We sell radio-controlled toys and have a handset and a charging lead, but no aircraft to go with them. We need a small toy quadcopter for first-time flyers, styled like a little car. Propeller guards are sold separately and are not part of this request.

1. Volume is 50,000 a year. The aircraft with its battery should cost no more than US$11 ex works.
2. With propellers fitted and in any position, it must fit a box compartment 210 × 210 mm and 60 mm high.
3. Ready to fly, it weighs no more than 90 g.
4. It hovers for 0.13 h, just under 8 minutes, on one charge.
5. At 3.7 V it lifts at least 1.4 times its own weight.
6. It works with our 2.4 GHz handset. Its battery charges on our USB lead, which serves one 3.7 V lithium cell and ends in a two-pole A30 socket.
7. A user changes the battery with bare hands, pressing with no more than 8 N. Nobody can touch the cell itself. The battery stays in under the 90 N pull of the toy tension test.
8. Broken propellers are replaced at home with household tools. The aircraft must show which propeller goes where.
9. It flies indoors, hits walls and furniture, and lands on hard floors. A blocked propeller must not burn out its motor.
10. It has a bonnet, windscreen and lit headlamps, a mock camera in front, and lights at its outer ends so that the flyer can see its heading.
11. It is switched on and off with one finger on the aircraft.
12. The maker is a moulder of small toys. Its moulds can have four slides at most, and there is no soldering on the assembly line; wired parts arrive with their wires on.

## Design

**What the brief comes to**

I estimate the mass at 72 g, but the pieces as drawn add up to about 82 g. I size the lift for 82 g, so each rotor carries 82 / 4 = 20.5 g in a hover. One cell must feed this for 0.13 h. Crashes load the propellers and pods far more than flight does.

**Lifting 82 g for eight minutes**

1. *Propeller and spacing.* The rotor axes lie 70 mm from the centre on four diagonals, which puts neighbours 99 mm apart. The propellers are 85 mm across, so their tips pass 14 mm apart. The swept square is 99 + 85 = 184 mm, inside 210 mm.

2. *Geared drive.* Each motor is an 8.5 × 20 mm coreless brushed type, rated 0.9 mN·m at 39,000 rpm and giving 2.4 mN·m when stalled. Two direct drives lose:
   - The 85 mm propeller needs about 1.8 mN·m in a hover. That is twice the motor's rating and 73 % of its stall torque, so most of the power would become heat.
   - A 55 mm propeller suits the motor, but power for a given lift rises as 1 / diameter: 85 / 55 = 1.55 times. A 500 mAh cell at 3.2 A lasts 0.156 h, and even with the gears' 10 % loss saved, 0.156 / (1.55 × 0.9) = 0.11 h is too short. A cell 40 % larger would make up for it, but it costs more and adds 14 × 0.4 = 5.6 g, most of the 8 g left under the mass limit.

   A 9-tooth pinion and a 28-tooth wheel give 3.11 to 1. With 90 % passed on, the rotor gets 0.9 × 3.11 × 0.9 = 2.5 mN·m. A hover at 7,400 rpm uses 70 % of that. Full throttle from a full cell, at 10,000 rpm, takes 0.7 × (10,000 / 7,400)² = 1.28 times the rating, so it is for short bursts.

3. *Brushed motors.* A brushless motor needs six switches and a brushed one needs one: 24 against 4. The cost aim settles this.

4. *Gears.* The module is 0.35 mm at 6.7 mm centres. The pinion is PA6 and the wheel acetal. A stalled motor loads a tooth with 2.4 / 1.575 = 1.5 N. Over a 2 mm face, with a form factor of 0.25, that is about 9 MPa.

5. *Rotor bearings.* A 1.46 mm hardened stainless steel 420 shaft runs in two bronze bushes of 1.5 mm bore, with centres 6 mm apart. At full throttle the gear force puts about 1.1 N on the upper bush, or 1.1 / (1.5 × 2) = 0.37 MPa. At 10,000 rpm the surface runs at 0.8 m/s, a light duty for oil-filled bronze. The shaft's head carries the lift, and its tip lands on a floor in the wheel to set 0.3 mm of end play.

**One shell that holds every axis**

6. *Where to part the body.* Halves split through the pods would cut every bush seat and motor bore in two. Instead the ABS upper shell holds the roof, the hollow arms and the four pod housings, so one mould sets all eight axes. The lower shell adds the belly and shallow arm covers at a seam 21 mm above the ground. Walls are mostly 1 mm and ribs 0.9 mm.

7. *Four slides.* Each motor tube has two windows near its foot. Their outer jambs lie at 45° to the arm, which is square to the body, so four slides free all eight windows. The same slides form the windscreen's rebate and a small hole in the flank.

8. *Motor mounting.* Each motor enters from below, and its pinion passes through a 5.4 mm hole in the deck. Four strips grip the can with 0.12 mm of interference at its top. A snap-in pod cap squeezes a foam pad against its foot. Air enters round the pinion, runs down the can and leaves by the windows.

9. *Stance.* The aircraft stands on its four motor tubes, with the belly about 10 mm clear. The blades pass over the corners of nose and tail in plan, with about 5 mm of height to spare.

**A battery that comes out but cannot be opened**

10. *Closed pack.* A belly door would expose a soft pouch cell at every change. The cell is therefore welded into an ABS case and lid whose rear end is the tail of the body. The pack slides in on belly rails, under the lips of a bay frame, and its A30 plug meets a floating socket.

11. *Latch.* A 1.45 mm thick, 11.4 mm wide arm on the lid hooks two barbs behind lugs under the roof. Freeing it takes about 1.1 mm. With ABS at 2,200 MPa, 3 × 2,200 × 2.9 × 1.1 / 15.7³ gives about 5.5 N with a rigid foot; the lid gives a little under it, so the real force is lower. At 90 N the barbs bear on about 4 mm², or 22 MPa. The faces of barbs and lugs lean 23.4°. Without friction the barbs push with 98 N on a line that passes 1.2 mm from the middle of the arm's root and, on the other side, 1.2 mm from the middle of its bend. Each sees 98 × 1.2 / 4.0 + 90 / 16.5 = about 35 MPa, and as the bend closes further it lifts the barbs. A lean of 25° would put the line 1.6 mm from the root's middle, load the root to about 45 MPa, near the yield of ABS, and bend the arm towards release.

**Wires, lights and switching**

12. *Board.* One 28 × 36 mm board lies above the pack and carries the radio, motion sensor and motor switches. Ten small sockets underneath take the motor and lamp plugs, so nothing is soldered on the line.

13. *Blocked rotor.* Each motor switch has a shunt. More than 3 A for 0.2 s cuts all four motors.

14. *Leads.* Two motor leads and two lamp leads leave each pod by a groove in the motor tube. They run through the arm and pass outside the bay frame.

15. *Power button.* A slot in the roof frees a tongue, whose plunger stops 0.25 mm above the board's switch. It needs no extra piece.

16. *Lights.* Clear PC lenses cover the pod lamps, which are white in front and red at the rear. Were all four white, only the headlamps and the status lamp behind the windscreen would tell front from rear, and these hardly show from behind. Each red LED has 180 Ω on the board, which gives (3.7 − 2) / 180 = 9 mA. Smoked PC headlamp lenses and windscreen look dark until lit.

**Making it at 50,000 a year**

- Fourteen plastic pieces each have an injection mould. ABS serves for shells, frame, caps, nose and pack; PC for windows; PP for propellers, because it bends in a crash.
- The upper shell's gate lies in the button's slot and is drilled out.
- Rotor shafts are cold headed from wire, knurled, hardened and ground.
- The four-layer FR4 board arrives with its parts soldered on and the battery socket on its leads.
- Motors, bushes, cell, connectors, LEDs, foam pads and 16 tapping screws are bought.

**Assembly and service**

1. Press the bushes into the upper shell. Press the pinions onto the motors, stick on the pads and push the motors in from below.
2. Pass each rotor shaft up and press its gear wheel on from above.
3. Glue in the windscreen, headlamps and pod lamps. Lay the leads and snap on the pod caps.
4. Fit the board with two screws, push in the plugs, then fix the bay frame with two more.
5. Lay in the battery socket and nose, and close the lower shell with eight screws.
6. Screw on the propellers. Tape the cell into its case, lay in its plug, weld on the lid and slide in the pack.

A propeller comes off with one screw. With the pack out, a motor needs the lower shell, the bay frame and one pod cap off.

**Check against the brief**

1. Cost: not costed, so the US$11 isn't shown; parts, moulding and assembly must be priced before release. Brushed motors, the moulded button and snap-in caps serve it. Volume: the moulds and headed shafts suit 50,000 a year.
2. Size: met, 184 × 184 × 46 mm.
3. Mass: 72 to 82 g by estimate. The upper figure is only 9 % under the limit, too close to call met; to be weighed.
4. Hover time: 0.13 h × 3.2 A = 0.42 Ah, or 83 % of the cell. Met on paper, to be tested.
5. Lift: (9,300 / 7,400)² = 1.58 times the weight at 3.7 V, from estimated speeds; to be tested. At 1.4 times the weight the motors run at 0.7 × 1.4 = 98 % of their rated torque, so anything beyond that is for short bursts.
6. Handset and charger: provided for by the 2.4 GHz receiver, 3.7 V cell and A30 plug; the link is to be tested, and the buyer must first give us the handset's radio protocol.
7. Battery: cell closed in, met. Thumb force, 5.5 N at most by calculation, to be tested. The push that seats plug and latch must also stay within 8 N, and has still to be worked out. The 90 N pull is to be tested too, and the latch has little margin there: about 35 MPa, where ABS yields near 45. That is with the barbs bearing evenly. At the edge of their 1.15 mm overlap the line shifts by 0.6 mm, and 98 × 1.8 / 4.0 + 90 / 16.5 = about 50 MPa is past yield, so the arm must be made wider or thicker, within the 8 N.
8. Propellers: marking met. Changing one takes a small cross-head screwdriver, which not every home has, so one must be packed with each aircraft and counts in its cost; the parts list lacks it so far. One bar marks clockwise and two anticlockwise, on blade and arm. Either hand still fits either stem, so a careless user can mix them.
9. Crashes and motor cut-off: to be tested. The cut-off falls short at part throttle: below 3 / 4.8 = 62 % a blocked motor stays under 3 A, yet can draw more than its rated 1.8 A. The limit must fall with the throttle.
10. Styling and headlamps: met. Lights that show the heading: met, with white lamps on the front pods and red ones on the rear pods.
11. One-finger switch: met. It is a soft switch; only pulling the pack cuts the supply.
12. Maker's limits: met, with four slides at most and no line soldering.

Two hazards stay open. The gear trays are open, which saves covers but lets in hair and dust; each needs a cover, which isn't in the model yet. The propellers are bare unless guards are bought, and can cut a finger or hurt an eye, so the box and the instructions must warn flyers to keep hands, hair and faces clear of them. A warning doesn't make the blades harmless: their strike must be checked against the toy safety standard.

design.py (build123d, millimetres) builds the pieces and their assembly, and ends with product, the parts list, where each made piece names the folder of its shop programs. Its other words: bodies: what moves as one, the first standing still; joins: how the copies of a body hold; joints: a tree, each at 0 in the pose drawn; after: joints that move first; holds_by: the pair that keeps a setting, or hand, or load; couples: gears, screws, belts and cables; cables: drawn only; order: each copy with the way it comes from, and how far; show: about six seconds of the product at work; comes_out: pulls right out; limbs: a latch, tab or flap that bends as part of its piece; yearly: how many are made in a year; spec: the ratings, loads, sizes and flows of such a product; drives: what moves each axis; balances: it walks, flies, swims or balances. Part 1 of 2:

FILE: design.py
import math
from functools import cache

from build123d import *


# ---- Layout. The nose points to -y. A pod's own frame has the rotor axis as z, and x pointing outward.
ROTOR_R = 70
ARMS = {"front left": -45, "front right": -135, "rear right": 135, "rear left": 45}
CLOCKWISE = ("front left", "rear right")
SEAM = 21  # upper and lower shell meet here
WALL = 1
RIB = 0.9  # the least that fills
DRAFT, DEEP_DRAFT = 0.6, 1
GAP, PLAY = 0.1, 0.3  # where pieces locate each other, and where one must pass or catch

# ---- Fuselage. A row is y, the half width at the seam, and points (x, z) from the crown outward.
ROOF_ROWS = [
    (-45, 12.9, [(0, 27.6), (4.4, 27.3), (8.2, 26.4), (10.9, 25.1), (12.4, 23.3)]),
    (-35, 16.4, [(0, 34.2), (5, 33.6), (9.2, 32), (12.8, 29.6), (15.4, 25.9)]),
    (-25, 18.4, [(0, 39.5), (5.3, 38.6), (9.2, 36.4), (13.2, 33.1), (16.9, 28.2)]),
    (-15, 19.5, [(0, 43.8), (5.5, 42.9), (9.1, 40), (12.7, 35.2), (17.4, 29.6)]),
    (-5, 19.8, [(0, 45.8), (5.7, 44.9), (9.4, 41.8), (12.5, 36), (17.6, 30.1)]),
    (5, 19.8, [(0, 44.9), (5.6, 44), (9.3, 41), (12.7, 35.7), (17.6, 29.9)]),
    (15, 19.2, [(0, 41.9), (5.4, 41), (9.1, 38.7), (12.8, 34.6), (17.2, 29.3)]),
    (25, 17.9, [(0, 37.8), (5.2, 37.2), (9.1, 35.7), (12.8, 32.9), (16.4, 28)]),
    (35, 16.2, [(0, 34.2), (5, 33.8), (9, 32.7), (12.6, 30.7), (15.2, 26.5)]),
    (45, 13.9, [(0, 31), (4.5, 30.7), (8.1, 29.9), (11.1, 28.3), (13.2, 25.1)]),
    (55, 11.3, [(0, 28), (3.8, 27.8), (6.7, 27.2), (9.1, 26), (10.7, 23.8)])]
KEEL_Z = (10.9, 10.4, 10.1, 10, 10, 10, 10.2, 10.8, 12, 13.8, 16)  # under each row
BELLY_FORM = [(0, 1), (0.33, 0.99), (0.62, 0.94), (0.84, 0.77), (0.96, 0.42)]  # shares of half width and depth
BONNET_ROWS = [(-48, 22.8), (-42, 27.3), (-36, 30.8), (-30, 33.5), (-24, 35.5), (-18, 36.9), (-12, 38), (-6, 38.9), (0, 39.5)]
BONNET_R = 45
STEP_AT, STEP_LEAN = (0, -9, 37.7), 13
NOSE_Y, TAIL_Y = -44.4, 45.6
NOSE_EDGE_R, STEP_EDGE_R = 1.2, 0.5

# ---- Arms: radius, half width, top and underside at the root and at the pod
ARM_ROOT, ARM_TIP = (20, 4.9, 29.7, 19), (60, 3.9, 29, 19.7)
ARM_FORM = [(0, 1), (0.42, 0.99), (0.75, 0.94), (0.9, 0.77), (0.96, 0.42)]
BLEND = {"waist": 10, "top": 5, "end": 4, "pod": 1.5}  # how far each blend runs along the arm
ARM_SCREWS_R = (33, 51)
SCREW_SEAT_Z, BOSS_Z = 20.8, 21.9

# ---- Roof and nose details
WINDSCREEN = [(0, 7), (5.3, 6.1), (8.2, 3.8), (9.1, 1.6), (8.8, 0.3)]  # on the step's face, from the crown outward
WINDSCREEN_SILL, WINDSCREEN_MIDDLE = 1.15, 3.7
GLASS = 1.1
BUTTON_Y, BUTTON_R, TONGUE_HALF, TONGUE_ROOT_Y, SLOT = 5, 4.4, 2.9, 11.8, 1
THUMB_HALF, NOTCH_Y = 3.5, 27.1  # the latch's thumb pad stands in a notch of the roof
CHEEK_HALF, CHEEK = 6, [(25.5, 36.7), (32, 35.6), (32, 33), (25.5, 33)]  # (y, z) of the low ramp on both sides of the notch
CATCH_LUG = [(29.11, 33.2), (30.9, 33.2), (32, 33.9), (32, 36), (27.9, 36)]  # (y, z), under each cheek
TAIL_SEAM_Y, TAIL_STEP_Y, TAIL_STEP_HALF, TAIL_EDGE_R, TAIL_GAP = 34.5, 31.6, 10, 2.4, 0.25
LAMP_X, LAMP_Y, LAMP_SIZE, LAMP_TILT = 12.5, -27.5, (3.4, 6.2), 19
LAMP_SEAT_Z, LAMP_TUBE_Z = 29.6, 25.2
VENT_Y, VENT_Z, VENT_D = 5, 23, 1.8
NOSE_HALF, NOSE_CHIN_HALF, NOSE_Z, CAMERA_Z = 10.3, 8.7, (12.6, 23.6, 24.5), 18.8  # z: chin, top corners, crown
NOSE_FACE_Y, NOSE_LEAN, NOSE_BACK_Y, NOSE_RIM_R = -45.7, 10, -41.3, 0.6

# ---- Pod
MODULE, PINION_TEETH, WHEEL_TEETH, PINION_SHIFT = 0.35, 9, 28, 0.4
PINION_DEPTHS, WHEEL_DEPTHS = (1.3, 1.1), (1.28, 1.25)  # tip and root from the pitch circle, in modules
CENTRES = 6.7  # leaves 0.08 of backlash; the long teeth stay in mesh from 6.6 to 6.8
POD_TOP, TRAY_Z, DECK_Z, HOUSING_Z = 31, 28.5, 27.5, 15
TUBE_R, HOUSING_R, RIM_R = 6.8, 8, 0.45  # at the seam, and the rounding of their rim
FOOT_R, BORE_R = 6.45, 5.5  # at the floor
WINDOW_HALF, WINDOW_Z, WINDOW_R, DUCT_Z, PINION_HOLE = 2.25, (3, 9.8), 0.4, 5, 5.4
SLOT_HALF = 1.9  # the grooves for leads and shaft at their top
TIE_Z, TIE_R = 6, (4.28, 5.55)  # a wall behind each groove closes the tube from this height up; its two faces at the top
MOTOR_PRESS = 0.12  # on the diameter, at the top of four strips along the can
CATCH_HALF, CATCH_Y, BARB_Y = 1.4, 5, 5.8  # the pod cap's catches
WEB_X = (-1.15, -0.1), (-0.9, 0.15)  # the pod cap's web at its foot and its top
LENS_Z, LENS_SIZE, LENS_TIP, LENS_BACK, SPIGOT_D = 24.2, 8.8, 15, 6.6, 5.1
MOTOR_D, MOTOR_L, MOTOR_SHAFT_D = 8.5, 20, 1  # 8520 coreless motor
MOTOR_Z = DECK_Z - 0.5  # rotor wash enters round the pinion, crosses this gap, runs down the can and leaves by the windows
PAD, PAD_X, PAD_SQUEEZE = (4, 4, 1.5), 1.6, 0.5  # foam between motor and pod cap
BUSH_BORE, BUSH_D, BUSH_L, BUSH_BOSS_Z = 1.5, 3, 2, 20.5
SHAFT_D, SHAFT_HEAD, KNURL_D, KNURL_L, SHAFT_L, END_PLAY = 1.46, (2.6, 0.6), 1.4, 4.4, 13.1, 0.3
SHAFT_TOP = BUSH_BOSS_Z - END_PLAY + SHAFT_L - POD_TOP  # above the gear wheel's face
WHEEL_FACE, PINION_FACE = 2, 3.9
WHEEL_FLOOR = 0.9  # the shaft's tip stops on it, which sets the end play
STEM_R, STEM_L, STEM_FLAT, FLAT_Z = 1.8, 7.8, 1.4, 3.6
WHEEL_PRESS, PINION_PRESS, PINION_CRUSH = 0.08, 0.01, 0.09  # on the diameter: at the shaft's knurl, in the pinion's bore and at its three flats

# ---- Propeller, from the foot of its hub. A row is radius, leading edge (y, z), trailing edge (y, z), camber, thickness.
HUB_R, HUB_TOP, HUB_FLOOR = 2.9, 11.5, 1
BLADE_ROWS = [(2.2, (2.4, 9.7), (-2.2, 8), 0.2, 1.5), (3.8, (3.7, 10), (-3.6, 7.3), 0.5, 1.3), (10, (3.8, 10.1), (-9, 4.4), 1, 1), (40.8, (3.5, 10.2), (-4.5, 7.1), 0.45, 0.75)]
BLADE_TIP_R, BLADE_EDGES = 1.7, (0.6, 0.45)  # thickness at the leading and the trailing edge
# Bars on a blade's root, and as many under its arm, tell the hand: one for clockwise, two for anticlockwise
HAND_BARS, BAR, BAR_PITCH, BLADE_BAR_R, ARM_BAR_R = {True: 1, False: 2}, (0.7, 2.4, 0.25), 1.7, 6, 41

# ---- Battery pack, its bay and the board
PACK_HALF, PACK_FRONT_Y, PACK_Z, PACK_WALL, PACK_EDGE_R, PACK_CORNER_R = 13.7, -23, (16.2, 26.6), 1, 1.7, 2
CELL, CELL_Y = (25, 42, 7.5), 6  # 752540 pouch cell with its protection board; it has room to swell into
PACK_PEGS = [(side * x, y) for side in (-1, 1) for x, y in ((9.3, -18.5), (7, 38.5))]
# The energy director on the lid's rim: its base and height, and its straight runs (x, y) on one side
WELD_RIDGE = (0.5, 0.25)
WELD_RUNS = [((3.5, -22.5), (11.5, -22.5)), ((13.25, -20.5), (13.25, 34.5)), ((15.6, 35.5), (14.1, 42.3)), ((12.4, 44.15), (7.7, 44.75)), ((7, 44.8), (0.4, 45.1))]
GRIP_Y, GRIP = (37, 39.5, 42), (14, 1, 0.5)  # ribs under the tail, for the finger that faces the thumb
LATCH_HALF, LATCH_ARM = 5.7, [(10.6, 26.3), (11.2, 28.5), (12, 29.2), (19.4, 29.2), (28, 34.35), (28.5, 34.35), (29.43, 32.2), (27.5, 32.2), (19.8, 27.75), (13.5, 27.75), (13.1, 27.35), (13.1, 26.3)]
THUMB_PAD = [(27.5, 32.2), (30.55, 32.2), (30.45, 37.3), (30.05, 37.7), (27.9, 37.3), (27.6, 37)]  # (y, z); it stands up to 2 over the roof, so that a thumb reaches it
LATCH_ROOT, LATCH_STOP = (13.3, 28.5), [(28.2, 28.4), (29.4, 28.5), (30.3, 32.4), (27.5, 32.4)]  # where the arm bends, and the heel on which a hard press lands it
LID_PAD_Y, LID_PAD, LID_CROWN = (6, 18), 0.35, 0.15  # the lid is thicker round the latch's foot, and crowned for draft under its arm
# A30 battery connector, in line: the plug's keyed nose enters the socket's shroud before the pins meet. Its grip ribs are left off
PLUG, PLUG_NOSE, PLUG_KEY, PLUG_Z, PIN_PITCH, PIN_D, TAG_L = (7.4, 4, 5), (5.4, 6, 3), 0.9, 21.5, 2, 1, 1.5
SOCKET, SOCKET_Y, SHROUD_L, SOCKET_FLOAT = (7.5, 7, 5.1), -24.3, 4, 0.15  # y of its mouth; it floats in its pocket
BAY_PLAY, FLOOR_RAIL_X, RAIL_Y = 0.25, 8, (-22, 0, 29, 34)  # where floor rails, side rails and their flare begin, and the mouth
LIP_X, SKIRT_Y, BRIDGE_Y, SEAT_Y = (11, 13.3), 24.5, -19.5, 29.5  # bay frame: its lips, the ends of skirts and bridge, and its seat on the roof
LIP_Z = PACK_Z[1] + BAY_PLAY, PACK_Z[1] + BAY_PLAY + RIB
FRAMES = {-35: (12, 14.9), -17: (15.3, 17.5), 0: (15.3, 18.5), 29.5: (14.8, 15.8)}  # y of each frame, and the span of its tab
BOARD, BOARD_CORNER_R, BOARD_Y, BOARD_Z = (28, 36, 0.8), 2, 1, 29.6
BOARD_HOLES, BOARD_HOLE_D = [(x, y) for y in (-15.6, 15.6) for x in (-11.6, 11.6)], 1.8  # the front two also hold the bay frame
SWITCH_Y, SWITCH_H, SWITCH_GAP = 2.6, 1.6, 0.25  # B3U-1000P, under the tip of the tongue, where it swings furthest
# Sockets under the board, as (x, y) in one of its quarters, and the solder holes of supply and aerial
MOTOR_SOCKET, LAMP_SOCKET, HEADLAMP_SOCKET = (8.4, 3.9), (8.4, 9.2), (6.2, 14.7)
SUPPLY_HOLE, AERIAL_HOLE = (1.9, -16), (-7.2, 16.4)
LEAD_SOCKET, LEAD_PLUG, LEAD_PITCH, LEAD_Z = ((-2, 2.5), 4.2, 1.4), ((-1.1, 2.5), 2.9, (0.3, 1.65)), 1.2, 0.9  # Pico-EZmate, two poles: length, width, height
SCREW_D, PILOT_D, SCREW_HEAD_D = 1.4, 1.1, 2.7  # tapping screws for plastics
LED_D = 3  # T-1 lamp


def slope(angle):
    return math.tan(math.radians(angle))


def turned(profile):
    """A solid of revolution about z from points (r, z)."""
    with BuildPart() as solid:
        with BuildSketch(Plane.XZ):
            Polygon(*profile, align=None)
        revolve()
    return solid.part


def post(r, tip, root, draft=DRAFT):
    """A round boss or pin of radius r at its tip, with draft toward its root."""
    return turned([(0, tip), (r, tip), (r + abs(root - tip) * slope(draft), root), (0, root)])


def rib(x, y, tip, root, corner=0):
    """A rib over the ranges x and y at its tip, with draft toward its root."""
    grow = 2 * abs(root - tip) * slope(DRAFT)
    with BuildPart() as solid:
        with BuildSketch(Plane((sum(x) / 2, sum(y) / 2, root), x_dir=(1, 0, 0), z_dir=(0, 0, tip - root))):
            Rectangle(abs(x[1] - x[0]) + grow, abs(y[1] - y[0]) + grow)
        extrude(amount=abs(root - tip), taper=DRAFT)
        if corner:
            fillet(solid.edges().group_by(Axis.Z)[1], corner)
    return solid.part


def slab(x, y, z):
    """A plain box over three ranges."""
    return Solid.make_box(*(abs(b - a) for a, b in (x, y, z)), Plane((min(x), min(y), min(z))))


def prism(sketch, z):
    """A sketch stood up over the range z."""
    with BuildPart() as solid:
        with BuildSketch(Plane.XY.offset(z[0])):
            add(sketch)
        extrude(amount=z[1] - z[0])
    return solid.part


def across(profile, x):
    """A profile of points (y, z) drawn out over the range x."""
    with BuildPart() as solid:
        with BuildSketch(Plane.YZ.offset(min(x))):
            Polygon(*profile, align=None)
        extrude(amount=abs(x[1] - x[0]), dir=(1, 0, 0))
    return solid.part


def about(middle, width):
    return middle - width / 2, middle + width / 2


def pilot(mouth, depth):
    """The cored hole for a tapping screw that comes from below, with its lead-in."""
    return turned([(0, mouth - 1), (0.75, mouth - 1), (0.75, mouth), (PILOT_D / 2 + 0.03, mouth + 0.3), (PILOT_D / 2 - 0.04, mouth + depth), (0, mouth + depth)])


def pod_place(angle, x=0, z=0):
    return Rot(0, 0, angle) * Pos(ROTOR_R + x, 0, z)


def arch(points, half, way):
    """A symmetric curve from rim to rim through points that run from the crown outward; way is 1 above the seam, -1 below."""
    side = [*points, (half, SEAM)]
    chain = [Vector(-x, 0, z) for x, z in side[:0:-1]] + [Vector(x, 0, z) for x, z in side]
    return Edge.make_spline(chain, [Vector(slope(3), 0, way), Vector(slope(3), 0, -way)], scale=False)


def formed(form, half, crown, way):
    return arch([(half * u, SEAM + (crown - SEAM) * v) for u, v in form], half, way)


def sections(stations, inset, way, count):
    """Points on each (y, arch), moved in by inset; a room runs a little past the seam."""
    outer = [[curve @ (k / count) + Vector(0, y, 0) for k in range(count + 1)] for y, curve in stations]
    grid = []
    for i, (_, curve) in enumerate(stations):
        before, after, row = outer[max(i - 1, 0)], outer[min(i + 1, len(outer) - 1)], []
        for k, point in enumerate(outer[i]):
            along, run = curve % (k / count), after[k] - before[k]
            inward = Vector(along.Z, 0, -along.X) * way
            point += inward * inset * math.hypot(1, run.dot(inward) / run.Y)
            row.append(point if 0 < k < count else Vector(point.X, point.Y, SEAM - way * 0.4 * bool(inset)))
        grid.append(row)
    return grid


def skinned(*grids):
    """A solid, flat at the seam, under a run of lofts through rows of points; each loft starts where the last one ends."""
    lofts = [[Edge.make_spline(list(row), parameters=list(range(len(row)))) for row in grid] for grid in grids]
    sides = [face for curves in lofts for face in Shell.make_loft([Wire([curve]) for curve in curves]).faces()]
    ends = lofts[0][0], lofts[-1][-1]
    chords = [Edge.make_line(end @ 0, end @ 1) for end in ends]
    rim = [edge for face in sides for edge in face.edges() if abs((edge @ 0.5).Z - (edge @ 0).Z) < 1e-4 and abs((edge @ 0).Z - (ends[0] @ 0).Z) < 1e-4]
    solid = Solid(Shell([*sides, Face(Wire(rim + chords)), *(Face(Wire([end, chord])) for end, chord in zip(ends, chords))]))
    return solid.fix() if solid.volume > 0 else Solid(Shell(solid.shell().wrapped.Complemented()))


def step_plane(behind=0):
    """The face of the roof step, which holds the windscreen."""
    return Plane(STEP_AT, x_dir=(1, 0, 0), z_dir=(0, -1, slope(STEP_LEAN))).offset(-behind)


def bonnet_cut(inset):
    """What is taken off the hull ahead of the roof step."""
    with BuildPart() as cut:
        for k, (y, crown) in enumerate(BONNET_ROWS):
            a, b = BONNET_ROWS[max(k - 1, 0)], BONNET_ROWS[min(k + 1, len(BONNET_ROWS) - 1)]
            top = crown - inset * math.hypot(1, (b[1] - a[1]) / (b[0] - a[0]))
            edge = top - BONNET_R + math.sqrt(BONNET_R**2 - 22**2)
            with BuildSketch(Plane.XZ.offset(-y)):
                with BuildLine():
                    ThreePointArc((-22, edge), (0, top), (22, edge))
                    Polyline((22, edge), (22, 55), (-22, 55), (-22, edge))
                make_face()
        loft()
        split(bisect_by=step_plane(2 * inset), keep=Keep.TOP)
    return cut.part


def end_faces(inset, way):
    """Nose and tail: convex in plan, and leaning in from the seam."""
    with BuildPart() as limits:
        for rise in (-1, 30):
            nose, tail = NOSE_Y + inset + rise * (0.05 if way > 0 else 0.17), TAIL_Y - inset - rise * 0.1
            with BuildSketch(Plane.XY.offset(SEAM + way * rise)):
                with BuildLine():
                    front = ThreePointArc((-25, nose + 2), (0, nose), (25, nose + 2))
                    back = ThreePointArc((-25, tail - 4), (0, tail), (25, tail - 4))
                    Line(front @ 0, back @ 0)
                    Line(front @ 1, back @ 1)
                make_face()
        loft(ruled=True)
    return limits.part


@cache
def hull(way, inset=0):
    if way > 0:
        return skinned(sections([(y, arch(points, half, 1)) for y, half, points in ROOF_ROWS], inset, 1, 26))
    return skinned(sections([(y, formed(BELLY_FORM, half, keel, -1)) for (y, half, _), keel in zip(ROOF_ROWS, KEEL_Z)], inset, -1, 20))


@cache
def fuselage(way, inset=0):
    """The body above (1) or below (-1) the seam; with inset, the room inside it."""
    with BuildPart() as body:
        add(hull(way, inset))
        if way > 0:
            add(bonnet_cut(inset), mode=Mode.SUBTRACT)
        add(end_faces(inset, way), mode=Mode.INTERSECT)
        if not inset:
            fillet(body.faces().sort_by(Axis.Y)[0].edges().filter_by(lambda edge: abs(edge.center().Z - SEAM) > GAP), NOSE_EDGE_R)
        if not inset and way > 0:
            fillet(body.faces().filter_by(step_plane())[0].edges().sort_by(Axis.Z)[-1], STEP_EDGE_R)
    return body.part


def arm_ends(angle, way, inset=0):
    """Points round the plain arm at its root and at its tip."""
    stations = [(r, formed(ARM_FORM, half, top if way > 0 else under, way)) for r, half, top, under in (ARM_ROOT, ARM_TIP)]
    return [[p.rotate(Axis.Z, angle - 90) for p in row] for row in sections(stations, inset, way, 20)]


def blend(face, start, toward, outward, reach):
    """Points that curve off a line of the arm, run into the face almost tangent and end just under it."""
    lift = Vector(0, 0, (face.center().Z - start.Z) * 0.002)
    hit, normal = min(face.find_intersection_points(Axis(start + lift, toward)), key=lambda found: (found[0] - start).length)
    sideways = (outward - toward * (outward.dot(normal) / toward.dot(normal))).normalized()
    landing = face.closest_points(hit + sideways * reach)[0]
    landing -= face.normal_at(landing) * (0.1 + 0.02 * reach) * math.copysign(1, -face.normal_at(hit).dot(toward))
    return [(hit - lift - toward * reach) * (1 - s) ** 2 + hit * 2 * s * (1 - s) + landing * s * s for s in (0, 0.25, 0.5, 0.75, 1)]


def in_cabin(point):
    return Vector(8, point.Y, (point.Z + SEAM) / 2)


@cache
def arm_rows(angle, way):
    """Rows of points round a left arm: in the cabin, five in its blend into the fuselage and, above the seam, five in that into the motor tube."""
    root, tip = arm_ends(angle, way)
    radial, flank = Vector(1, 0, 0).rotate(Axis.Z, angle), hull(way).faces().filter_by(GeomType.BSPLINE)[0]
    tube = pod_place(angle, -CENTRES) * motor_tube().faces().filter_by(GeomType.CONE).sort_by(Axis.Z)[-1]
    lines = []
    for k, (a, b) in enumerate(zip(root, tip)):
        along, turn = (b - a).normalized(), math.pi * k / (len(root) - 1)
        outward = radial.rotate(Axis.Z, 90) * math.cos(turn) + Vector(0, 0, way * math.sin(turn) ** 2)
        side = BLEND["waist" if math.cos(turn) * angle < 0 else "end"]
        inner = blend(flank, (a + b) / 2, -along, outward, BLEND["top"] + (side - BLEND["top"]) * math.cos(turn) ** 4)
        line = [in_cabin(inner[-1]), *inner[::-1]]
        if way > 0:
            outer = blend(tube, (a + b) / 2, along, outward, BLEND["pod"])
            line += [*outer, b + radial * 2]
        else:
            line.append(b)
        lines.append([Vector(p.X, p.Y, SEAM) for p in line] if k in (0, len(root) - 1) else line)
    return list(zip(*lines))


@cache
def arm(angle, way):
    if abs(angle) > 90:
        return arm(math.copysign(180, angle) - angle, way).mirror(Plane.YZ)
    rows = arm_rows(angle, way)
    return skinned(rows[:2], rows[1:6], rows[5:7], *([rows[6:11], rows[10:]] if way > 0 else []))


@cache
def arm_room(angle, inset):
    """The hollow of an arm, from inside the fuselage to inside the motor tube. It follows the blend, so that the wall stays even."""
    if abs(angle) > 90:
        return arm_room(math.copysign(180, angle) - angle, inset).mirror(Plane.YZ)
    skin, tip, rows = arm_rows(angle, 1), arm_ends(angle, 1, inset)[1], []
    for before, row, after in zip(skin[1:5], skin[2:6], skin[3:7]):
        inward = [(row[min(k + 1, len(row) - 1)] - row[max(k - 1, 0)]).cross(before[k] - after[k]).normalized() for k in range(len(row))]
        points = [point + way * inset for point, way in zip(row, inward)]
        rows.append([p if 0 < k < len(row) - 1 else Vector(p.X, p.Y, tip[0].Z) for k, p in enumerate(points)])
    cabin = [in_cabin(p) if 0 < k < len(tip) - 1 else Vector(in_cabin(p).X, p.Y, p.Z) for k, p in enumerate(rows[0])]
    return skinned([cabin, rows[0]], rows, [rows[-1], tip])


def motor_tube():
    return turned([(0, 0), (FOOT_R, 0), (TUBE_R, SEAM), (TUBE_R - 0.18, POD_TOP), (0, POD_TOP)])


def gear_housing():
    return turned([(0, HOUSING_Z), (HOUSING_R - 0.12, HOUSING_Z), (HOUSING_R, SEAM), (HOUSING_R - 0.18, POD_TOP), (0, POD_TOP)])


def pod_middle(top):
    """The pod out to the middle of its wall."""
    with BuildPart() as body:
        add(post(HOUSING_R - 0.65, top, SEAM - 1))
        with Locations((-CENTRES, 0)):
            add(post(TUBE_R - 0.7, top, SEAM - 1))
    return body.part


def upper_bush_seat():
    r = BUSH_D / 2 - 0.02
    return turned([(0, TRAY_Z - BUSH_L), (r, TRAY_Z - BUSH_L), (r, TRAY_Z - 0.3), (r + 0.15, TRAY_Z), (r + 0.15, POD_TOP), (0, POD_TOP)])


def pod_window(side, reach=3):
    """A window at the foot of the motor tube. Its inner jamb is radial, and its outer one lies at 45 degrees, along the mould's slide"""
    inner = [(-WINDOW_HALF * y / 6.1, y) for y in (7, 4.6)]
    corners = [*inner, (1.1, 4.6), (1.1 + reach, 4.6 + reach), (inner[0][0] + reach, 7 + reach)]
    with BuildPart() as window:
        with BuildSketch(Plane.XY.offset(WINDOW_Z[0])):
            Polygon(*[(x - CENTRES, side * y) for x, y in corners][::side], align=None)
        extrude(amount=WINDOW_Z[1] - WINDOW_Z[0])
        fillet(window.edges().filter_by(Plane.XY), WINDOW_R)
    return window.part


def tube_groove(top):
    """A groove along x through the motor tube's wall, from its foot up; its mouth flares, so that its lips aren't sharp"""
    half = SLOT_HALF + (top + 1) * slope(DRAFT)
    side = [(3.8, half), (5.8, half), (7.8, half + 0.8)]
    with BuildPart() as groove:
        with BuildSketch(Plane.XY.offset(-1)):
            Polygon(*[(x, -y) for x, y in side], *side[::-1], align=None)
        extrude(amount=top + 1, taper=DRAFT)
    return groove.part


def lens_slot(shrink=0):
    """The slot for the lens's spigot; it is open below, where the pod cap closes it"""
    r, foot = SPIGOT_D / 2 + 0.02 - shrink, HOUSING_Z - 1
    with BuildPart() as slot:
        with BuildSketch(Plane.YZ.offset(5.5)):
            with BuildLine():
                ThreePointArc((-r, LENS_Z), (0, LENS_Z + r), (r, LENS_Z))
                Polyline((r, LENS_Z), (r + 0.2, foot), (-r - 0.2, foot), (-r, LENS_Z))
            make_face()
        extrude(amount=4)
    return slot.part


@cache
def pod():
    """Motor tube and gear housing, hollow, with the gear tray on top."""
    motor, seat_r, low_seat = Pos(-CENTRES, 0), BUSH_D / 2 - 0.02, BUSH_BOSS_Z + BUSH_L
    with BuildPart() as body:
        add(gear_housing())
        fillet(body.edges().group_by(Axis.Z)[-1], RIM_R)
        add(post(HOUSING_R - 1.29, DECK_Z, HOUSING_Z - 1, DEEP_DRAFT), mode=Mode.SUBTRACT)
        with BuildPart() as tube:
            add(motor * motor_tube())
            fillet(tube.edges().group_by(Axis.Z)[-1], RIM_R)
        # Inside the housing and the arm, the tube keeps the draft of its foot
        with BuildPart():
            add(motor * post(TUBE_R + 0.03, HOUSING_Z + WALL + GAP, TRAY_Z, DEEP_DRAFT))
            add(post(HOUSING_R - 0.7, TRAY_Z, HOUSING_Z), mode=Mode.INTERSECT)
        add(motor * rib((-TUBE_R - 0.1, -5), (-3.1, 3.1), SEAM, DECK_Z + 0.6))
        add(motor * turned([(0, -1), (BORE_R + 0.15, -1), (BORE_R + 0.15, 0), (BORE_R, 0.3), (BORE_R - 0.42, DECK_Z), (0, DECK_Z)]), mode=Mode.SUBTRACT)
        # Grooves for the leads and for the rotor shaft, each with a wall behind it that closes the tube
        add([motor * Rot(0, 0, 180) * tube_groove(DECK_Z), motor * tube_groove(BUSH_BOSS_Z)], mode=Mode.SUBTRACT)
        lean = (DECK_Z - TIE_Z) * slope(DRAFT)
        with BuildPart():
            add([motor * rib((side * (TIE_R[0] + lean), side * (TIE_R[1] - lean)), (-5, 5), TIE_Z, DECK_Z + 0.3) for side in (-1, 1)])
            add(motor * post(BORE_R + 0.3, DECK_Z + 0.3, 0), mode=Mode.INTERSECT)
        add(turned([(0, 0), (BUSH_D / 2 + 0.13, 0), (BUSH_D / 2 + 0.13, BUSH_BOSS_Z), (0, BUSH_BOSS_Z)]), mode=Mode.SUBTRACT)
        # Four strips grip the motor can at its top and keep its foot from rocking; their shoulders stop it
        grip = (MOTOR_D - MOTOR_PRESS) / 2
        for turn, foot, back in ((0, TIE_Z + 0.5, 4.7), (90, WINDOW_Z[1] + 0.5, 5.6), (180, TIE_Z + 0.5, 4.7), (270, WINDOW_Z[1] + 0.5, 5.6)):
            with BuildPart():
                add(motor * Rot(0, 0, turn) * rib((3.2, back), about(0, RIB), foot, DECK_Z + 0.3))
                add(motor * post(grip, MOTOR_Z, 0), mode=Mode.SUBTRACT)
        with BuildPart():
            add(post(seat_r + RIB, BUSH_BOSS_Z, DECK_Z + 0.3))
            add(slab((TIE_R[0] + 0.4 - CENTRES, 3), (-3, 3), (0, POD_TOP)), mode=Mode.INTERSECT)
        add([post(HOUSING_R - 1.2, TRAY_Z, POD_TOP + 1), motor * post(TUBE_R - 1.2, TRAY_Z, POD_TOP + 1)], mode=Mode.SUBTRACT)
        add(turned([(0, BUSH_BOSS_Z), (seat_r + 0.15, BUSH_BOSS_Z), (seat_r, BUSH_BOSS_Z + 0.3), (seat_r, low_seat), (1.05, low_seat), (1, TRAY_Z), (0, TRAY_Z)]), mode=Mode.SUBTRACT)
        add([upper_bush_seat(), pod_window(1), pod_window(-1), lens_slot(), motor * post(PINION_HOLE / 2, DECK_Z, POD_TOP)], mode=Mode.SUBTRACT)
    return body.part


def windscreen_outline(size=1):
    points = [(size * x, WINDSCREEN_MIDDLE + size * (y - WINDSCREEN_MIDDLE)) for x, y in [*WINDSCREEN, (0, WINDSCREEN_SILL)]]
    with BuildSketch() as outline:
        with BuildLine():
            bow = Spline(*[(-x, y) for x, y in points[-2:0:-1]], *points[:-1])
            ThreePointArc(bow @ 1, points[-1], bow @ 0)
        make_face()
        fillet(outline.vertices(), 0.5)
    return outline.sketch


def windscreen_opening(reach=1):
    """The rebate for the windscreen, and the opening behind it for the status lamp; both run level."""
    with BuildPart() as opening:
        with BuildSketch(Plane(Vector(STEP_AT) + (0, GLASS, 0), x_dir=(1, 0, 0), z_dir=step_plane().z_dir)):
            add(windscreen_outline())
        extrude(amount=GLASS + reach, dir=(0, -1, 0))
        with BuildSketch(step_plane()):
            with Locations((0, WINDSCREEN_MIDDLE)):
                SlotOverall(11, 2.8)
        extrude(amount=2 * WALL + 0.6, dir=(0, 1, 0))
    return opening.part


def vent_hole():
    """The small hole in the left flank."""
    return Solid.make_cylinder(VENT_D / 2, 70, Plane((17, VENT_Y, VENT_Z), x_dir=(0, 1, 0), z_dir=(1, 0, 0)))


def latch_notch():
    return rib(about(0, 2 * (THUMB_HALF + BAY_PLAY + GAP)), (NOTCH_Y, TAIL_SEAM_Y), CATCH_LUG[0][1] - 0.2, 40, 0.4)


def lamp_block(foot, top):
    """A headlamp's outline, 6 high, grown by foot below and by top above."""
    with BuildPart() as block:
        for z, grow in ((0, foot), (6, top)):
            with BuildSketch(Plane.XY.offset(z)) as outline:
                Rectangle(LAMP_SIZE[0] + 2 * grow, LAMP_SIZE[1] + 2 * grow)
                fillet(outline.vertices().group_by(Axis.Y)[-1], LAMP_SIZE[0] / 2 + grow - 0.1)
                fillet(outline.vertices().group_by(Axis.Y)[0], 0.6 + grow)
        loft(ruled=True)
    return block.part


def scoop(side, radius):
    return Solid.make_cylinder(radius, 11, Plane((side * (LAMP_X + 0.2), LAMP_Y - 1.5, 33.4), x_dir=(side, 0, 0), z_dir=(0, -1, -slope(LAMP_TILT))))


def lamp_recesses():
    """Each headlamp's pocket, and the scoop that leads up to it."""
    return [tool for side in (-1, 1) for tool in (Pos(side * LAMP_X, LAMP_Y, LAMP_SEAT_Z) * lamp_block(-0.02, 0.07), scoop(side, 1.8))]


def nose_outline(grow=0):
    chin, corner, crown = NOSE_Z
    with BuildSketch() as outline:
        with BuildLine():
            half = [(NOSE_HALF, corner), (NOSE_HALF, SEAM - 0.6), (NOSE_CHIN_HALF, chin)]
            Polyline(*half, *[(-x, z) for x, z in half[::-1]])
            ThreePointArc((-NOSE_HALF, corner), (0, crown), (NOSE_HALF, corner))
        make_face()
        corners = outline.vertices().group_by(Axis.Y)
        fillet(corners[-1], 1.2)
        fillet(outline.vertices().group_by(Axis.Y)[0], 2.2)
        if grow:
            offset(amount=grow, kind=Kind.INTERSECTION)
    return outline.sketch


def along_nose(sketch, y):
    """A sketch of (x, z) drawn out over the range y."""
    return Plane.XZ.location * prism(sketch, (-y[1], -y[0]))


def nose_opening():
    return along_nose(nose_outline(GAP), (NOSE_Y - 2, NOSE_BACK_Y))


def behind_seam(way, margin=0):
    """All that lies behind the tail seam, which is stepped on the roof; it leans back a little for draft."""
    with BuildPart() as space:
        for z in (SEAM - way, SEAM + way * 17):
            shift = margin + abs(z - SEAM + way) * slope(DRAFT)
            with BuildSketch(Plane.XY.offset(z)):
                half = [(25, 60), (25, TAIL_SEAM_Y + shift), (TAIL_STEP_HALF - shift, TAIL_SEAM_Y + shift), (TAIL_STEP_HALF - shift, TAIL_STEP_Y + shift)][:4 if way > 0 else 2]
                Polygon(*half[::-1], *[(-x, y) for x, y in half], align=None)
        loft(ruled=True)
    return space.part


def arm_screws():
    return [Rot(0, 0, angle) * Pos(r, 0) for angle in ARMS.values() for r in ARM_SCREWS_R]


def board_screws():
    return [Pos(x, BOARD_Y + y) for x, y in BOARD_HOLES]


def roof_button():
    """The raised pad with its power sign, and the keyhole slot that frees the tongue."""
    with BuildSketch() as pad:
        Circle(2.8)
        Circle(2, mode=Mode.SUBTRACT)
        Rectangle(2.4, 4, align=(Align.CENTER, Align.MIN), mode=Mode.SUBTRACT)
        with Locations((0, 1.5)):
            SlotOverall(3.2, 0.8, rotation=90)
    with BuildPart() as raised:
        with BuildSketch(Plane.XY.offset(42)):
            Circle(BUTTON_R - 0.5)
            add(pad.sketch, mode=Mode.SUBTRACT)
        extrude(amount=6)
        add(Pos(0, -BUTTON_Y, 0.25) * hull(1), mode=Mode.INTERSECT)
    with BuildSketch() as keyhole:
        for grow, length, mode in ((SLOT, TONGUE_ROOT_Y - BUTTON_Y, Mode.ADD), (0, TONGUE_ROOT_Y, Mode.SUBTRACT)):
            Circle(BUTTON_R + grow, mode=mode)
            Rectangle(2 * (TONGUE_HALF + grow), length, align=(Align.CENTER, Align.MIN), mode=mode)
    return Pos(0, BUTTON_Y) * raised.part, Pos(0, BUTTON_Y) * prism(keyhole.sketch, (39, 48))


def make_upper_shell():
    pad, keyhole = roof_button()
    board_top = BOARD_Z + BOARD[2]
    with BuildPart() as shell:
        add(fuselage(1))
        add([arm(angle, 1) for angle in ARMS.values()])
        add([pad, across(CHEEK, about(0, 2 * CHEEK_HALF))])
        add(fuselage(1, WALL), mode=Mode.SUBTRACT)
        add([arm_room(angle, WALL) for angle in ARMS.values()], mode=Mode.SUBTRACT)
        add([pod_place(angle) * pod_middle(POD_TOP + 1) for angle in ARMS.values()], mode=Mode.SUBTRACT)
        add([pod_place(angle) * pod() for angle in ARMS.values()])
        # Bosses, the button's cross-shaped plunger, the latch's catches, lamp tubes and ribs hang from the roof
        with BuildPart():
            add([place * post(1.5, board_top, 42) for place in board_screws()])
            add([Pos(0, SWITCH_Y) * Rot(0, 0, turn) * rib(about(0, 2.2), about(0, RIB - 0.2), board_top + SWITCH_H + SWITCH_GAP, 46) for turn in (0, 90)])
            add(across(CATCH_LUG, about(0, 2 * (CHEEK_HALF + 0.8))))
            for side in (-1, 1):
                lamp = Pos(side * LAMP_X, LAMP_Y)
                add([lamp * post(2.6, LAMP_TUBE_Z, 36), lamp * rib(about(0, 5.6), about(0, 8.2), LAMP_SEAT_Z - 0.95, 36, 1.2), scoop(side, 1.8 + WALL)])
                add(rib((side * LIP_X[0], side * 17), about(SEAT_Y, RIB), LIP_Z[1], 42))
                add(rib((side * (NOSE_HALF - 0.5), side * 16), (NOSE_BACK_Y + GAP, NOSE_BACK_Y + GAP + RIB), SEAM, 30))
            add(fuselage(1, WALL / 2), mode=Mode.INTERSECT)
        add([place * post(1.45, BOSS_Z, DECK_Z + 1.2, DEEP_DRAFT) for place in arm_screws()])
        add([place * pilot(BOSS_Z, 6.1) for place in arm_screws()] + [place * pilot(board_top, 3.8) for place in board_screws()], mode=Mode.SUBTRACT)
        add(lamp_recesses(), mode=Mode.SUBTRACT)
        led_seat = turned([(0, LAMP_TUBE_Z), (LED_D / 2 + 0.2, LAMP_TUBE_Z), (LED_D / 2 + 0.09, LAMP_TUBE_Z + 0.3), (LED_D / 2 + 0.03, LAMP_SEAT_Z), (0, LAMP_SEAT_Z)])
        add([Pos(side * LAMP_X, LAMP_Y) * led_seat for side in (-1, 1)], mode=Mode.SUBTRACT)
        add([keyhole, latch_notch(), windscreen_opening(), vent_hole(), nose_opening(), behind_seam(1, -TAIL_GAP)], mode=Mode.SUBTRACT)
    return shell.part


def screw_wells():
    return [place * post(SCREW_HEAD_D / 2 + 0.12, SCREW_SEAT_Z, 17) for place in arm_screws()]


def hand_bars(clockwise, r, z):
    """The bars that tell a rotor's hand, along x from r, over the range z."""
    return [rib(about(r + k * BAR_PITCH, BAR[0]), about(0, BAR[1]), *z) for k in range(HAND_BARS[clockwise])]


def make_lower_shell():
    tab_top, rail_x, (front, middle, flare, mouth) = SEAM + 1.5, PACK_HALF + BAY_PLAY, RAIL_Y
    socket_middle, socket_foot = SOCKET_Y - SOCKET[1] / 2, PLUG_Z - SOCKET[2] / 2
    with BuildPart() as shell:
        add(fuselage(-1))
        add([arm(angle, -1) for angle in ARMS.values()])
        add(fuselage(-1, WALL), mode=Mode.SUBTRACT)
        add([pod_place(angle, -CENTRES) * post(TUBE_R + 0.12, SEAM + 1, 18) for angle in ARMS.values()], mode=Mode.SUBTRACT)
        # Under each arm a duct closes the groove in the motor tube
        add([pod_place(angle, -CENTRES) * rib((-TUBE_R - 0.7, -TUBE_R + 0.3), about(0, 2 * SLOT_HALF - 0.45), DUCT_Z, SEAM, 0.3) for angle in ARMS.values()])
        # Frames, the pack's rails with their flared mouth, nose stops and the socket's pedestal stand on the belly
        with BuildPart():
            for side in (-1, 1):
                for y, (inner, outer) in FRAMES.items():
                    add(rib((side * min(inner, rail_x + PLAY), side * 21), about(y, RIB), SEAM, 9))
                    add(rib((side * inner, side * outer), about(y, RIB - GAP), tab_top, SEAM - 0.5))
                with BuildSketch(Plane.XY.offset(9)):
                    inner = rail_x - (SEAM - 9) * slope(DRAFT)
                    outer = 2 * rail_x + RIB - inner
                    rail = [(inner, middle), (outer, middle), (outer, flare + RIB / 2), (19, flare + RIB / 2), (19, mouth + 1), (inner + 1.8, mouth + 1), (inner, flare)]
                    Polygon(*[(side * x, y) for x, y in rail][::side], align=None)
                extrude(amount=SEAM - 9, taper=DRAFT)
                add(rib(about(side * FLOOR_RAIL_X, RIB), (front, mouth), PACK_Z[0], 9))
                add(across([(mouth - 2, PACK_Z[0]), (mouth + 1, PACK_Z[0] - 1.8), (mouth + 1, PACK_Z[0])], about(side * FLOOR_RAIL_X, 2)), mode=Mode.SUBTRACT)
                add(rib((side * (NOSE_HALF - 0.5), side * 16), (NOSE_BACK_Y + GAP, NOSE_BACK_Y + GAP + RIB), SEAM, 9))
            add(rib(about(0, RIB), about(socket_middle, SOCKET[1] - 1), socket_foot, 9))
            add(rib(about(0, SOCKET[0] + 3), about(socket_middle, RIB), socket_foot, 9))
            add(fuselage(-1, WALL / 2) + slab((-22, 22), (-45, 45), (SEAM, tab_top + 1)), mode=Mode.INTERSECT)
        # Screw cups and a lip that locate each arm cover in its arm, and the bars that tell its rotor's hand
        add([place * post(2.45, BOSS_Z, SEAM - 0.5) for place in arm_screws()])
        add([Rot(0, 0, angle) * rib((39, 45), (side * 2.2, side * 3.1), BOSS_Z, SEAM - 0.5) for angle in ARMS.values() for side in (-1, 1)])
        underside = ARM_ROOT[3] + (ARM_TIP[3] - ARM_ROOT[3]) * (ARM_BAR_R - ARM_ROOT[0]) / (ARM_TIP[0] - ARM_ROOT[0])
        add([Rot(0, 0, angle) * bar for name, angle in ARMS.items() for bar in hand_bars(name in CLOCKWISE, ARM_BAR_R, (underside - BAR[2], underside + 0.5))])
        add(screw_wells(), mode=Mode.SUBTRACT)
        add([place * post(SCREW_D / 2 + 0.1, SCREW_SEAT_Z, BOSS_Z + 1) for place in arm_screws()], mode=Mode.SUBTRACT)
        add([nose_opening(), behind_seam(-1, -TAIL_GAP)], mode=Mode.SUBTRACT)
    return shell.part


def frame_wells():
    return [place * post(SCREW_HEAD_D / 2 + 0.12, BOARD_Z - WALL, LIP_Z[0] - 1) for place in board_screws()[:2]]


def make_bay_frame():
    """Its lips hold the pack down from end to end, its skirts keep the leads out of the bay, and its pocket holds the battery socket"""
    skirt_x, mouth = PACK_HALF + PLAY, RAIL_Y[-1] - 0.5
    room_x, room_y = about(0, SOCKET[0] + 2 * SOCKET_FLOAT), (SOCKET_Y - SOCKET[1] - GAP, SOCKET_Y + GAP)
    socket_foot, socket_top = about(PLUG_Z, SOCKET[2])
    with BuildPart() as frame:
        with BuildSketch(Plane.XY.offset(LIP_Z[0])):
            half = [(LIP_X[0], BRIDGE_Y), (LIP_X[0], mouth), (LIP_X[1], mouth), (LIP_X[1], SKIRT_Y + 2), (skirt_x + RIB, SKIRT_Y), (skirt_x + RIB, room_y[1] + RIB),
                    (LIP_X[0], room_y[1]), (room_x[1] + RIB, room_y[1]), (room_x[1] + RIB, room_y[0] - RIB)]
            Polygon(*half[::-1], *[(-x, y) for x, y in half], align=None)
            with Locations((0, BOARD_Y)):
                Rectangle(2 * LIP_X[1], 2.6)
        extrude(amount=RIB)
        add(across([(mouth - 2, LIP_Z[0]), (mouth, LIP_Z[0]), (mouth, LIP_Z[0] + 0.4)], about(0, 2 * skirt_x)), mode=Mode.SUBTRACT)
        for side in (-1, 1):
            add(rib((side * skirt_x, side * (skirt_x + RIB)), (room_y[1] + RIB + GAP, SKIRT_Y), SEAM, LIP_Z[1]))
            with BuildSketch(Plane.XY.offset(SEAM)):
                Polygon(*[(side * (skirt_x + dx), SKIRT_Y + dy) for dx, dy in ((-0.1, -2), (0.5, 0.2), (-0.1, 0.2))][::side], align=None)
            extrude(amount=LIP_Z[0] - SEAM, mode=Mode.SUBTRACT)
        # The pocket is open below, and its side walls straddle the belly's pedestal, which takes the push and pull of the plug
        add(rib((room_x[0] - RIB, room_x[1] + RIB), (room_y[0] - RIB, room_y[1] + RIB), socket_foot - 1.5, LIP_Z[1]))
        add(rib(room_x, room_y, LIP_Z[0], socket_foot - 2), mode=Mode.SUBTRACT)
        add(rib(about(0, RIB), (room_y[0] - RIB / 2, room_y[1] + RIB / 2), socket_top + 2 * SOCKET_FLOAT, LIP_Z[1]))
        add(rib(about(0, PLUG_NOSE[0] + 0.9), about(room_y[1], 3), PLUG_Z + PLUG_NOSE[2] / 2 + 0.6, socket_foot - 2), mode=Mode.SUBTRACT)
        add(rib(about(0, 2 * PIN_PITCH + 0.4), about(room_y[0], 3), PLUG_Z + 1.5, socket_foot - 2), mode=Mode.SUBTRACT)
        middle = sum(room_y) / 2
        slot = [(RIB / 2 + GAP, socket_foot + PLAY), (RIB / 2 + GAP + 0.02, socket_foot - 1), (RIB / 2 + 0.7, socket_foot - 1.6)]
        add(across([(middle + way * y, z) for way in (1, -1) for y, z in slot[::way]], about(0, SOCKET[0] + 4)), mode=Mode.SUBTRACT)
        add([place * post(2.4, BOARD_Z, LIP_Z[0]) for place in board_screws()[:2]])
        add(frame_wells() + [place * post(SCREW_D / 2 + 0.1, LIP_Z[0], BOARD_Z + 1) for place in board_screws()[:2]], mode=Mode.SUBTRACT)
    return frame.part


def make_pod_cap():
    """The foot that snaps into the tube's windows and closes the gear housing from below. The motor's pad presses its barbs onto the sills."""
    motor, floor_top, catch = Pos(-CENTRES, 0), HOUSING_Z + WALL, WINDOW_Z[0]
    with BuildPart() as cap:
        with BuildSketch(Plane.XY.offset(HOUSING_Z)):
            Circle(HOUSING_R - 1.2)
            with Locations((-CENTRES, 0)):
                Circle(TUBE_R + 0.15, mode=Mode.SUBTRACT)
            with Locations((0.3, 0)):
                Rectangle(1.6, 2 * SLOT_HALF - 0.4)
        extrude(amount=WALL)
        # The tongue closes the lens's slot
        with BuildPart():
            add(post(HOUSING_R - 0.19, LENS_Z - SPIGOT_D / 2 - PLAY, HOUSING_Z))
            add(post(HOUSING_R - 1.3, floor_top, LENS_Z), mode=Mode.SUBTRACT)
            add(lens_slot(GAP), mode=Mode.INTERSECT)
        with BuildSketch():
            with Locations((-CENTRES, 0)):
                Circle(BORE_R - 0.14)
                # Two slits free each catch, so that it can spring in
                with GridLocations(2 * CATCH_HALF + SLOT, 7.8, 2, 2):
                    Rectangle(SLOT, 6, mode=Mode.SUBTRACT)
                with GridLocations(0, 2 * CATCH_Y + 1.6, 1, 2):
                    Rectangle(2 * CATCH_HALF + SLOT, 1.6, mode=Mode.SUBTRACT)
            with Locations((WEB_X[0][0], 0)):
                Rectangle(2 * SLOT, 8, mode=Mode.SUBTRACT)
            with Locations((WEB_X[0][0] - 0.5, 0)):
                Rectangle(2, 2 * SLOT_HALF - 0.8)
            with Locations((-CENTRES - BORE_R, 0)):
                Rectangle(1.2, 2 * SLOT_HALF - 0.4)
        extrude(amount=WALL)
        # The web covers the tube's outer groove and the key the foot of its inner one
        for z, (inner, outer), half in ((0, WEB_X[0], SLOT_HALF - 0.22), (floor_top, WEB_X[1], SLOT_HALF - 0.05)):
            with BuildSketch(Plane.XY.offset(z)):
                with Locations(((inner + outer) / 2, 0)):
                    Rectangle(outer - inner, 2 * half)
        loft(ruled=True)
        add(motor * rib((GAP - FOOT_R, GAP - FOOT_R + WALL), about(0, 2 * SLOT_HALF + 0.1), DUCT_Z - 2 * PLAY, 0))
        add(motor * rib((-0.4, 3.2), about(0, WALL + 0.15), MOTOR_Z - MOTOR_L - PAD[2] + PAD_SQUEEZE, WALL / 2))  # it squeezes the pad
        for side in (-1, 1):
            with BuildSketch(Plane.YZ.offset(-CENTRES)):
                Polygon(*[(side * y, z) for y, z in ((CATCH_Y - WALL - 0.1, WALL), (CATCH_Y, WALL), (CATCH_Y, catch), (BARB_Y, catch), (BARB_Y, catch + 0.4), (CATCH_Y, catch + 2.4), (CATCH_Y - WALL, catch + 2.4))][::side], align=None)
            extrude(amount=CATCH_HALF, both=True)
    return cap.part


def nose_face(behind=0):
    """Local z points out of the nose, at the dummy camera."""
    return Plane((0, NOSE_FACE_Y, CAMERA_Z), x_dir=(1, 0, 0), z_dir=(0, -1, -slope(NOSE_LEAN))).offset(-behind)


def make_nose():
    with BuildPart() as nose:
        for y, grow in ((NOSE_BACK_Y, 0), (NOSE_FACE_Y - 2, -0.1)):
            with BuildSketch(Plane.XZ.offset(-y)):
                add(nose_outline(grow))
        loft(ruled=True)
        add(Solid.make_cylinder(110, 40, Plane(nose_face(110).from_local_coords((0, -20, 0)), x_dir=(1, 0, 0), z_dir=nose_face().y_dir)), mode=Mode.INTERSECT)
        fillet(nose.faces().filter_by(GeomType.CYLINDER).sort_by(SortBy.AREA)[-1].edges(), NOSE_RIM_R)
        # Tabs lie between the shells' front walls and their stop ribs
        add(slab(about(0, 2 * NOSE_HALF + 2.6), (NOSE_BACK_Y - WALL, NOSE_BACK_Y), (SEAM - 3, SEAM + 1.5)))
        with BuildPart(mode=Mode.SUBTRACT):
            for y, grow in ((NOSE_BACK_Y + 0.5, -WALL), (NOSE_FACE_Y - 1, -WALL - 0.1)):
                with BuildSketch(Plane.XZ.offset(-y)):
                    add(nose_outline(grow))
            loft(ruled=True)
            split(bisect_by=nose_face(2.1), keep=Keep.BOTTOM)
        add(nose_face().location * turned([(0, -1), (2.3, -1), (4.4, 0.3), (0, 0.3)]), mode=Mode.SUBTRACT)
        add(Solid.make_sphere(2.5, nose_face(2.6), angle1=30))
    return nose.part


def make_windscreen():
    with BuildPart() as glass:
        with BuildSketch(step_plane()):
            add(windscreen_outline(0.99))
        extrude(amount=GLASS, dir=(0, 1, 0))
    return glass.part

def make_headlamp_lens():
    with BuildPart() as lens:
        add(lamp_block(-0.05, -0.14))
        with BuildPart(mode=Mode.INTERSECT):
            with BuildSketch(Plane((0, 0, 1.4), x_dir=(1, 0, 0), z_dir=(0, -1, -slope(LAMP_TILT)))):
                Circle(2.2)
                Rectangle(4.4, 5, align=(Align.CENTER, Align.MAX))
            extrude(amount=6, both=True)
    return lens.part


def make_pod_lens():
    """z is the distance from the rotor axis, and y is up."""
    with BuildPart() as lens:
        add(rib(about(0, LENS_SIZE), about(0, LENS_SIZE), LENS_TIP, LENS_BACK - 0.4, 3.2))
        fillet(lens.edges().group_by(Axis.Z)[-1], 1.2)
        Cylinder(HOUSING_R, 12, rotation=(90, 0, 0), mode=Mode.SUBTRACT)
        with BuildSketch(Plane.XY.offset(LENS_BACK)):
            Circle(SPIGOT_D / 2)
        extrude(amount=2)
        # The LED's seat, and four cored holes that scatter its light
        add(turned([(0, 6), (LED_D / 2 + 0.1, 6), (LED_D / 2 + 0.05, LENS_BACK + 3), (LED_D / 2 - 0.1, LENS_TIP - 2.2), (0, LENS_TIP - 1.4)]), mode=Mode.SUBTRACT)
        with PolarLocations(3.25, 4, 45):
            add(post(0.5, LENS_TIP - 2, 6), mode=Mode.SUBTRACT)
    return lens.part


def gear_outline(teeth, depths, shift=0):
    """Involute teeth of 20 degrees, with a tooth on +x."""
    pitch, pressure = MODULE * teeth / 2, math.radians(20)
    base, root, tip = pitch * math.cos(pressure), pitch - MODULE * depths[1], pitch + MODULE * depths[0]

    def half_tooth(r):
        roll = math.acos(min(base / r, 1))
        return (math.pi / 2 + 2 * shift * math.tan(pressure)) / teeth + math.tan(pressure) - pressure - math.tan(roll) + roll

    def at(r, turn):
        return r * math.cos(turn), r * math.sin(turn)

    start, step = max(base, root + 0.1), 2 * math.pi / teeth
    radii = [start, (start + tip) / 2, tip]
    with BuildSketch() as outline:
        with BuildLine():
            for middle in (k * step for k in range(teeth)):
                for side in (-1, 1):
                    ThreePointArc(*(at(r, middle + side * half_tooth(r)) for r in radii))
                Line(at(tip, middle - half_tooth(tip)), at(tip, middle + half_tooth(tip)))
                if start - root > 0.15:
                    Polyline(at(start, middle + half_tooth(start)), at(root, middle + 0.33 * step), at(root, middle + 0.67 * step), at(start, middle + step - half_tooth(start)))
                else:
                    ThreePointArc(at(start, middle + half_tooth(start)), at(root, middle + step / 2), at(start, middle + step - half_tooth(start)))
        make_face()
    return outline.sketch


def make_pinion():
    """Three flats in its bore crush as it is pressed on, and still grip where the bore comes out large"""
    bore, flats = (MOTOR_SHAFT_D - PINION_PRESS) / 2, (MOTOR_SHAFT_D - PINION_CRUSH) / 2
    with BuildPart() as pinion:
        with BuildSketch():
            add(gear_outline(PINION_TEETH, PINION_DEPTHS, PINION_SHIFT))
            with BuildSketch(mode=Mode.SUBTRACT):
                Circle(bore)
                RegularPolygon(flats, 3, major_radius=False, mode=Mode.INTERSECT)
        extrude(amount=PINION_FACE)
        add(turned([(0, 0), (MOTOR_SHAFT_D / 2 + GAP, 0), (flats - 0.05, 0.4), (0, 0.4)]), mode=Mode.SUBTRACT)
    return pinion.part


def keyed_stem(grow):
    """The stem that carries the propeller, with the flat that drives it."""
    with BuildPart() as stem:
        add(post(STEM_R - 0.06 + grow, STEM_L, -0.5))
        add(rib((STEM_FLAT + 0.05 + grow, 3), (-3, 3), FLAT_Z + 4 * grow, STEM_L + 1), mode=Mode.SUBTRACT)
    return stem.part


def make_gear_wheel():
    """z = 0 is the face on which the propeller stands."""
    foot, bore = TRAY_Z - POD_TOP, (KNURL_D - WHEEL_PRESS) / 2
    with BuildPart() as wheel:
        with BuildSketch():
            add(gear_outline(WHEEL_TEETH, WHEEL_DEPTHS), rotation=180 / WHEEL_TEETH)
        extrude(amount=-WHEEL_FACE)
        add(turned([(1.7, -WHEEL_FACE), (3.5, -WHEEL_FACE), (3.4, -1.1), (1.8, -1.1)]), mode=Mode.SUBTRACT)  # cored out
        add([post(BUSH_D / 2 + 0.05, foot, -1), keyed_stem(0)])
        add(turned([(0, foot), (SHAFT_D / 2 + 0.02, foot), (SHAFT_D / 2 + 0.02, SHAFT_TOP - KNURL_L), (bore, SHAFT_TOP - KNURL_L + 0.3), (bore, SHAFT_TOP), (0, SHAFT_TOP)]), mode=Mode.SUBTRACT)
        add(turned([(0, SHAFT_TOP + WHEEL_FLOOR), (PILOT_D / 2, SHAFT_TOP + WHEEL_FLOOR), (PILOT_D / 2, STEM_L - 0.3), (0.65, STEM_L), (0, STEM_L)]), mode=Mode.SUBTRACT)
    return wheel.part


def shaft_profile(journal):
    """(r, z) from the head's bearing face."""
    head, knurl = SHAFT_HEAD[0] / 2, KNURL_D / 2
    return [(0, -SHAFT_HEAD[1]), (head - 0.2, -SHAFT_HEAD[1]), (head, 0.2 - SHAFT_HEAD[1]), (head, 0), (journal / 2, 0), (journal / 2, SHAFT_L - KNURL_L - 0.2),
            (knurl, SHAFT_L - KNURL_L), (knurl, SHAFT_L - 0.3), (knurl - 0.15, SHAFT_L), (0, SHAFT_L)]


def make_rotor_shaft():
    with BuildPart() as shaft:
        with BuildSketch(Plane.XZ):
            Polygon(*shaft_profile(SHAFT_D), align=None)
        revolve()
    return shaft.part


def camber_point(row, share):
    """A point (y, z) on a blade section's mean line; share runs from the leading to the trailing edge."""
    _, lead, trail, camber, _ = row
    return lead[0] + (trail[0] - lead[0]) * share, lead[1] + (trail[1] - lead[1]) * share + 4 * camber * share * (1 - share)


def blade_section(row, trim=0, beyond=0):
    """A cambered section with a round leading edge; trim shortens it at both edges."""
    share, thick, (lead, trail) = trim / (row[1][0] - row[2][0]), row[4], (edge / 2 for edge in BLADE_EDGES)
    (y0, z0), (y1, z1), (y2, z2) = (camber_point(row, s) for s in (share, 0.45, 1 - share))
    with BuildSketch(Plane.YZ.offset(row[0] + beyond)) as section:
        with BuildLine():
            for side in (-1, 1):
                ThreePointArc((y0, z0 + side * lead), (y1, z1 + side * thick / 2), (y2, z2 + side * trail))
            ThreePointArc((y0, z0 + lead), (y0 + 0.75 * lead, z0), (y0, z0 - lead))
            Line((y2, z2 + trail), (y2, z2 - trail))
        make_face()
    return section.sketch.face()


def propeller(clockwise):
    """Both hands are built anticlockwise, seen from above; they differ in their bars."""
    with BuildPart() as blade:
        loft([blade_section(row) for row in BLADE_ROWS], ruled=True)
        loft([blade_section(BLADE_ROWS[-1], BLADE_TIP_R * (1 - math.cos(turn)), BLADE_TIP_R * math.sin(turn)) for turn in map(math.radians, (0, 25, 50, 75))])
        with BuildPart():
            add([Pos(0, BAR[1] / 2) * bar for bar in hand_bars(clockwise, BLADE_BAR_R, (HUB_TOP, 0))])
            add(Pos(0, 0, BAR[2]) * blade.part, mode=Mode.INTERSECT)
    with BuildPart() as prop:
        add(turned([(0, 0), (HUB_R, 0), (HUB_R + 0.08, 6.9), (3.6, 7.5), (3.6, 10.1), (HUB_R, 10.8), (HUB_R - 0.05, HUB_TOP), (0, HUB_TOP)]))
        with PolarLocations(0, 2):
            add(blade.part)
        add(keyed_stem(0.03), mode=Mode.SUBTRACT)
        add([post(2, STEM_L + HUB_FLOOR, HUB_TOP + 1), post(SCREW_D / 2 + 0.08, STEM_L, HUB_TOP)], mode=Mode.SUBTRACT)
    return prop.part


def make_propeller_ccw():
    with BuildPart() as prop:
        add(propeller(False))
    return prop.part


def make_propeller_cw():
    with BuildPart() as prop:
        add(propeller(True))
        mirror(about=Plane.XZ, mode=Mode.REPLACE)
    return prop.part


def tail(way, inset=0):
    """The end of the fuselage behind the seam, which belongs to the battery pack."""
    with BuildPart() as end:
        add(fuselage(way, inset))
        add(behind_seam(way, inset), mode=Mode.INTERSECT)
        rear = end.faces().sort_by(Axis.Y)[-1]
        fillet(rear.edges().sort_by(Axis.Z)[-1 if way > 0 else 0], TAIL_EDGE_R - inset)
    return end.part


def cell_box(way, inset=0):
    """Half of the box that slides into the fuselage; its round front corners lead it in."""
    tip, seam = PACK_Z[way > 0] - way * inset, SEAM - way * 0.4 * bool(inset)
    with BuildPart() as box:
        add(rib(about(0, 2 * (PACK_HALF - inset)), (PACK_FRONT_Y + 0.06 + inset, TAIL_SEAM_Y + 1.4 + inset / 2), tip, seam))
        fillet(box.edges().group_by(Axis.Z)[1].sort_by(Axis.Y)[:2], PACK_CORNER_R - inset)
        fillet(box.faces().sort_by(Axis.Z)[-1 if way > 0 else 0].edges().sort_by(Axis.Y)[:-1], PACK_EDGE_R - inset)
    return box.part


def plug_outline(grow=0):
    """The plug's nose as (x, z); its two cut corners let it into the socket one way only."""
    with BuildSketch() as outline:
        Rectangle(PLUG_NOSE[0] + 2 * grow, PLUG_NOSE[2] + 2 * grow)
        chamfer(outline.vertices().group_by(Axis.Y)[-1], PLUG_KEY + grow / 2)
    return outline.sketch


def plug_notch():
    return Pos(0, 0, PLUG_Z) * along_nose(plug_outline(0.04), about(PACK_FRONT_Y, 2.6))
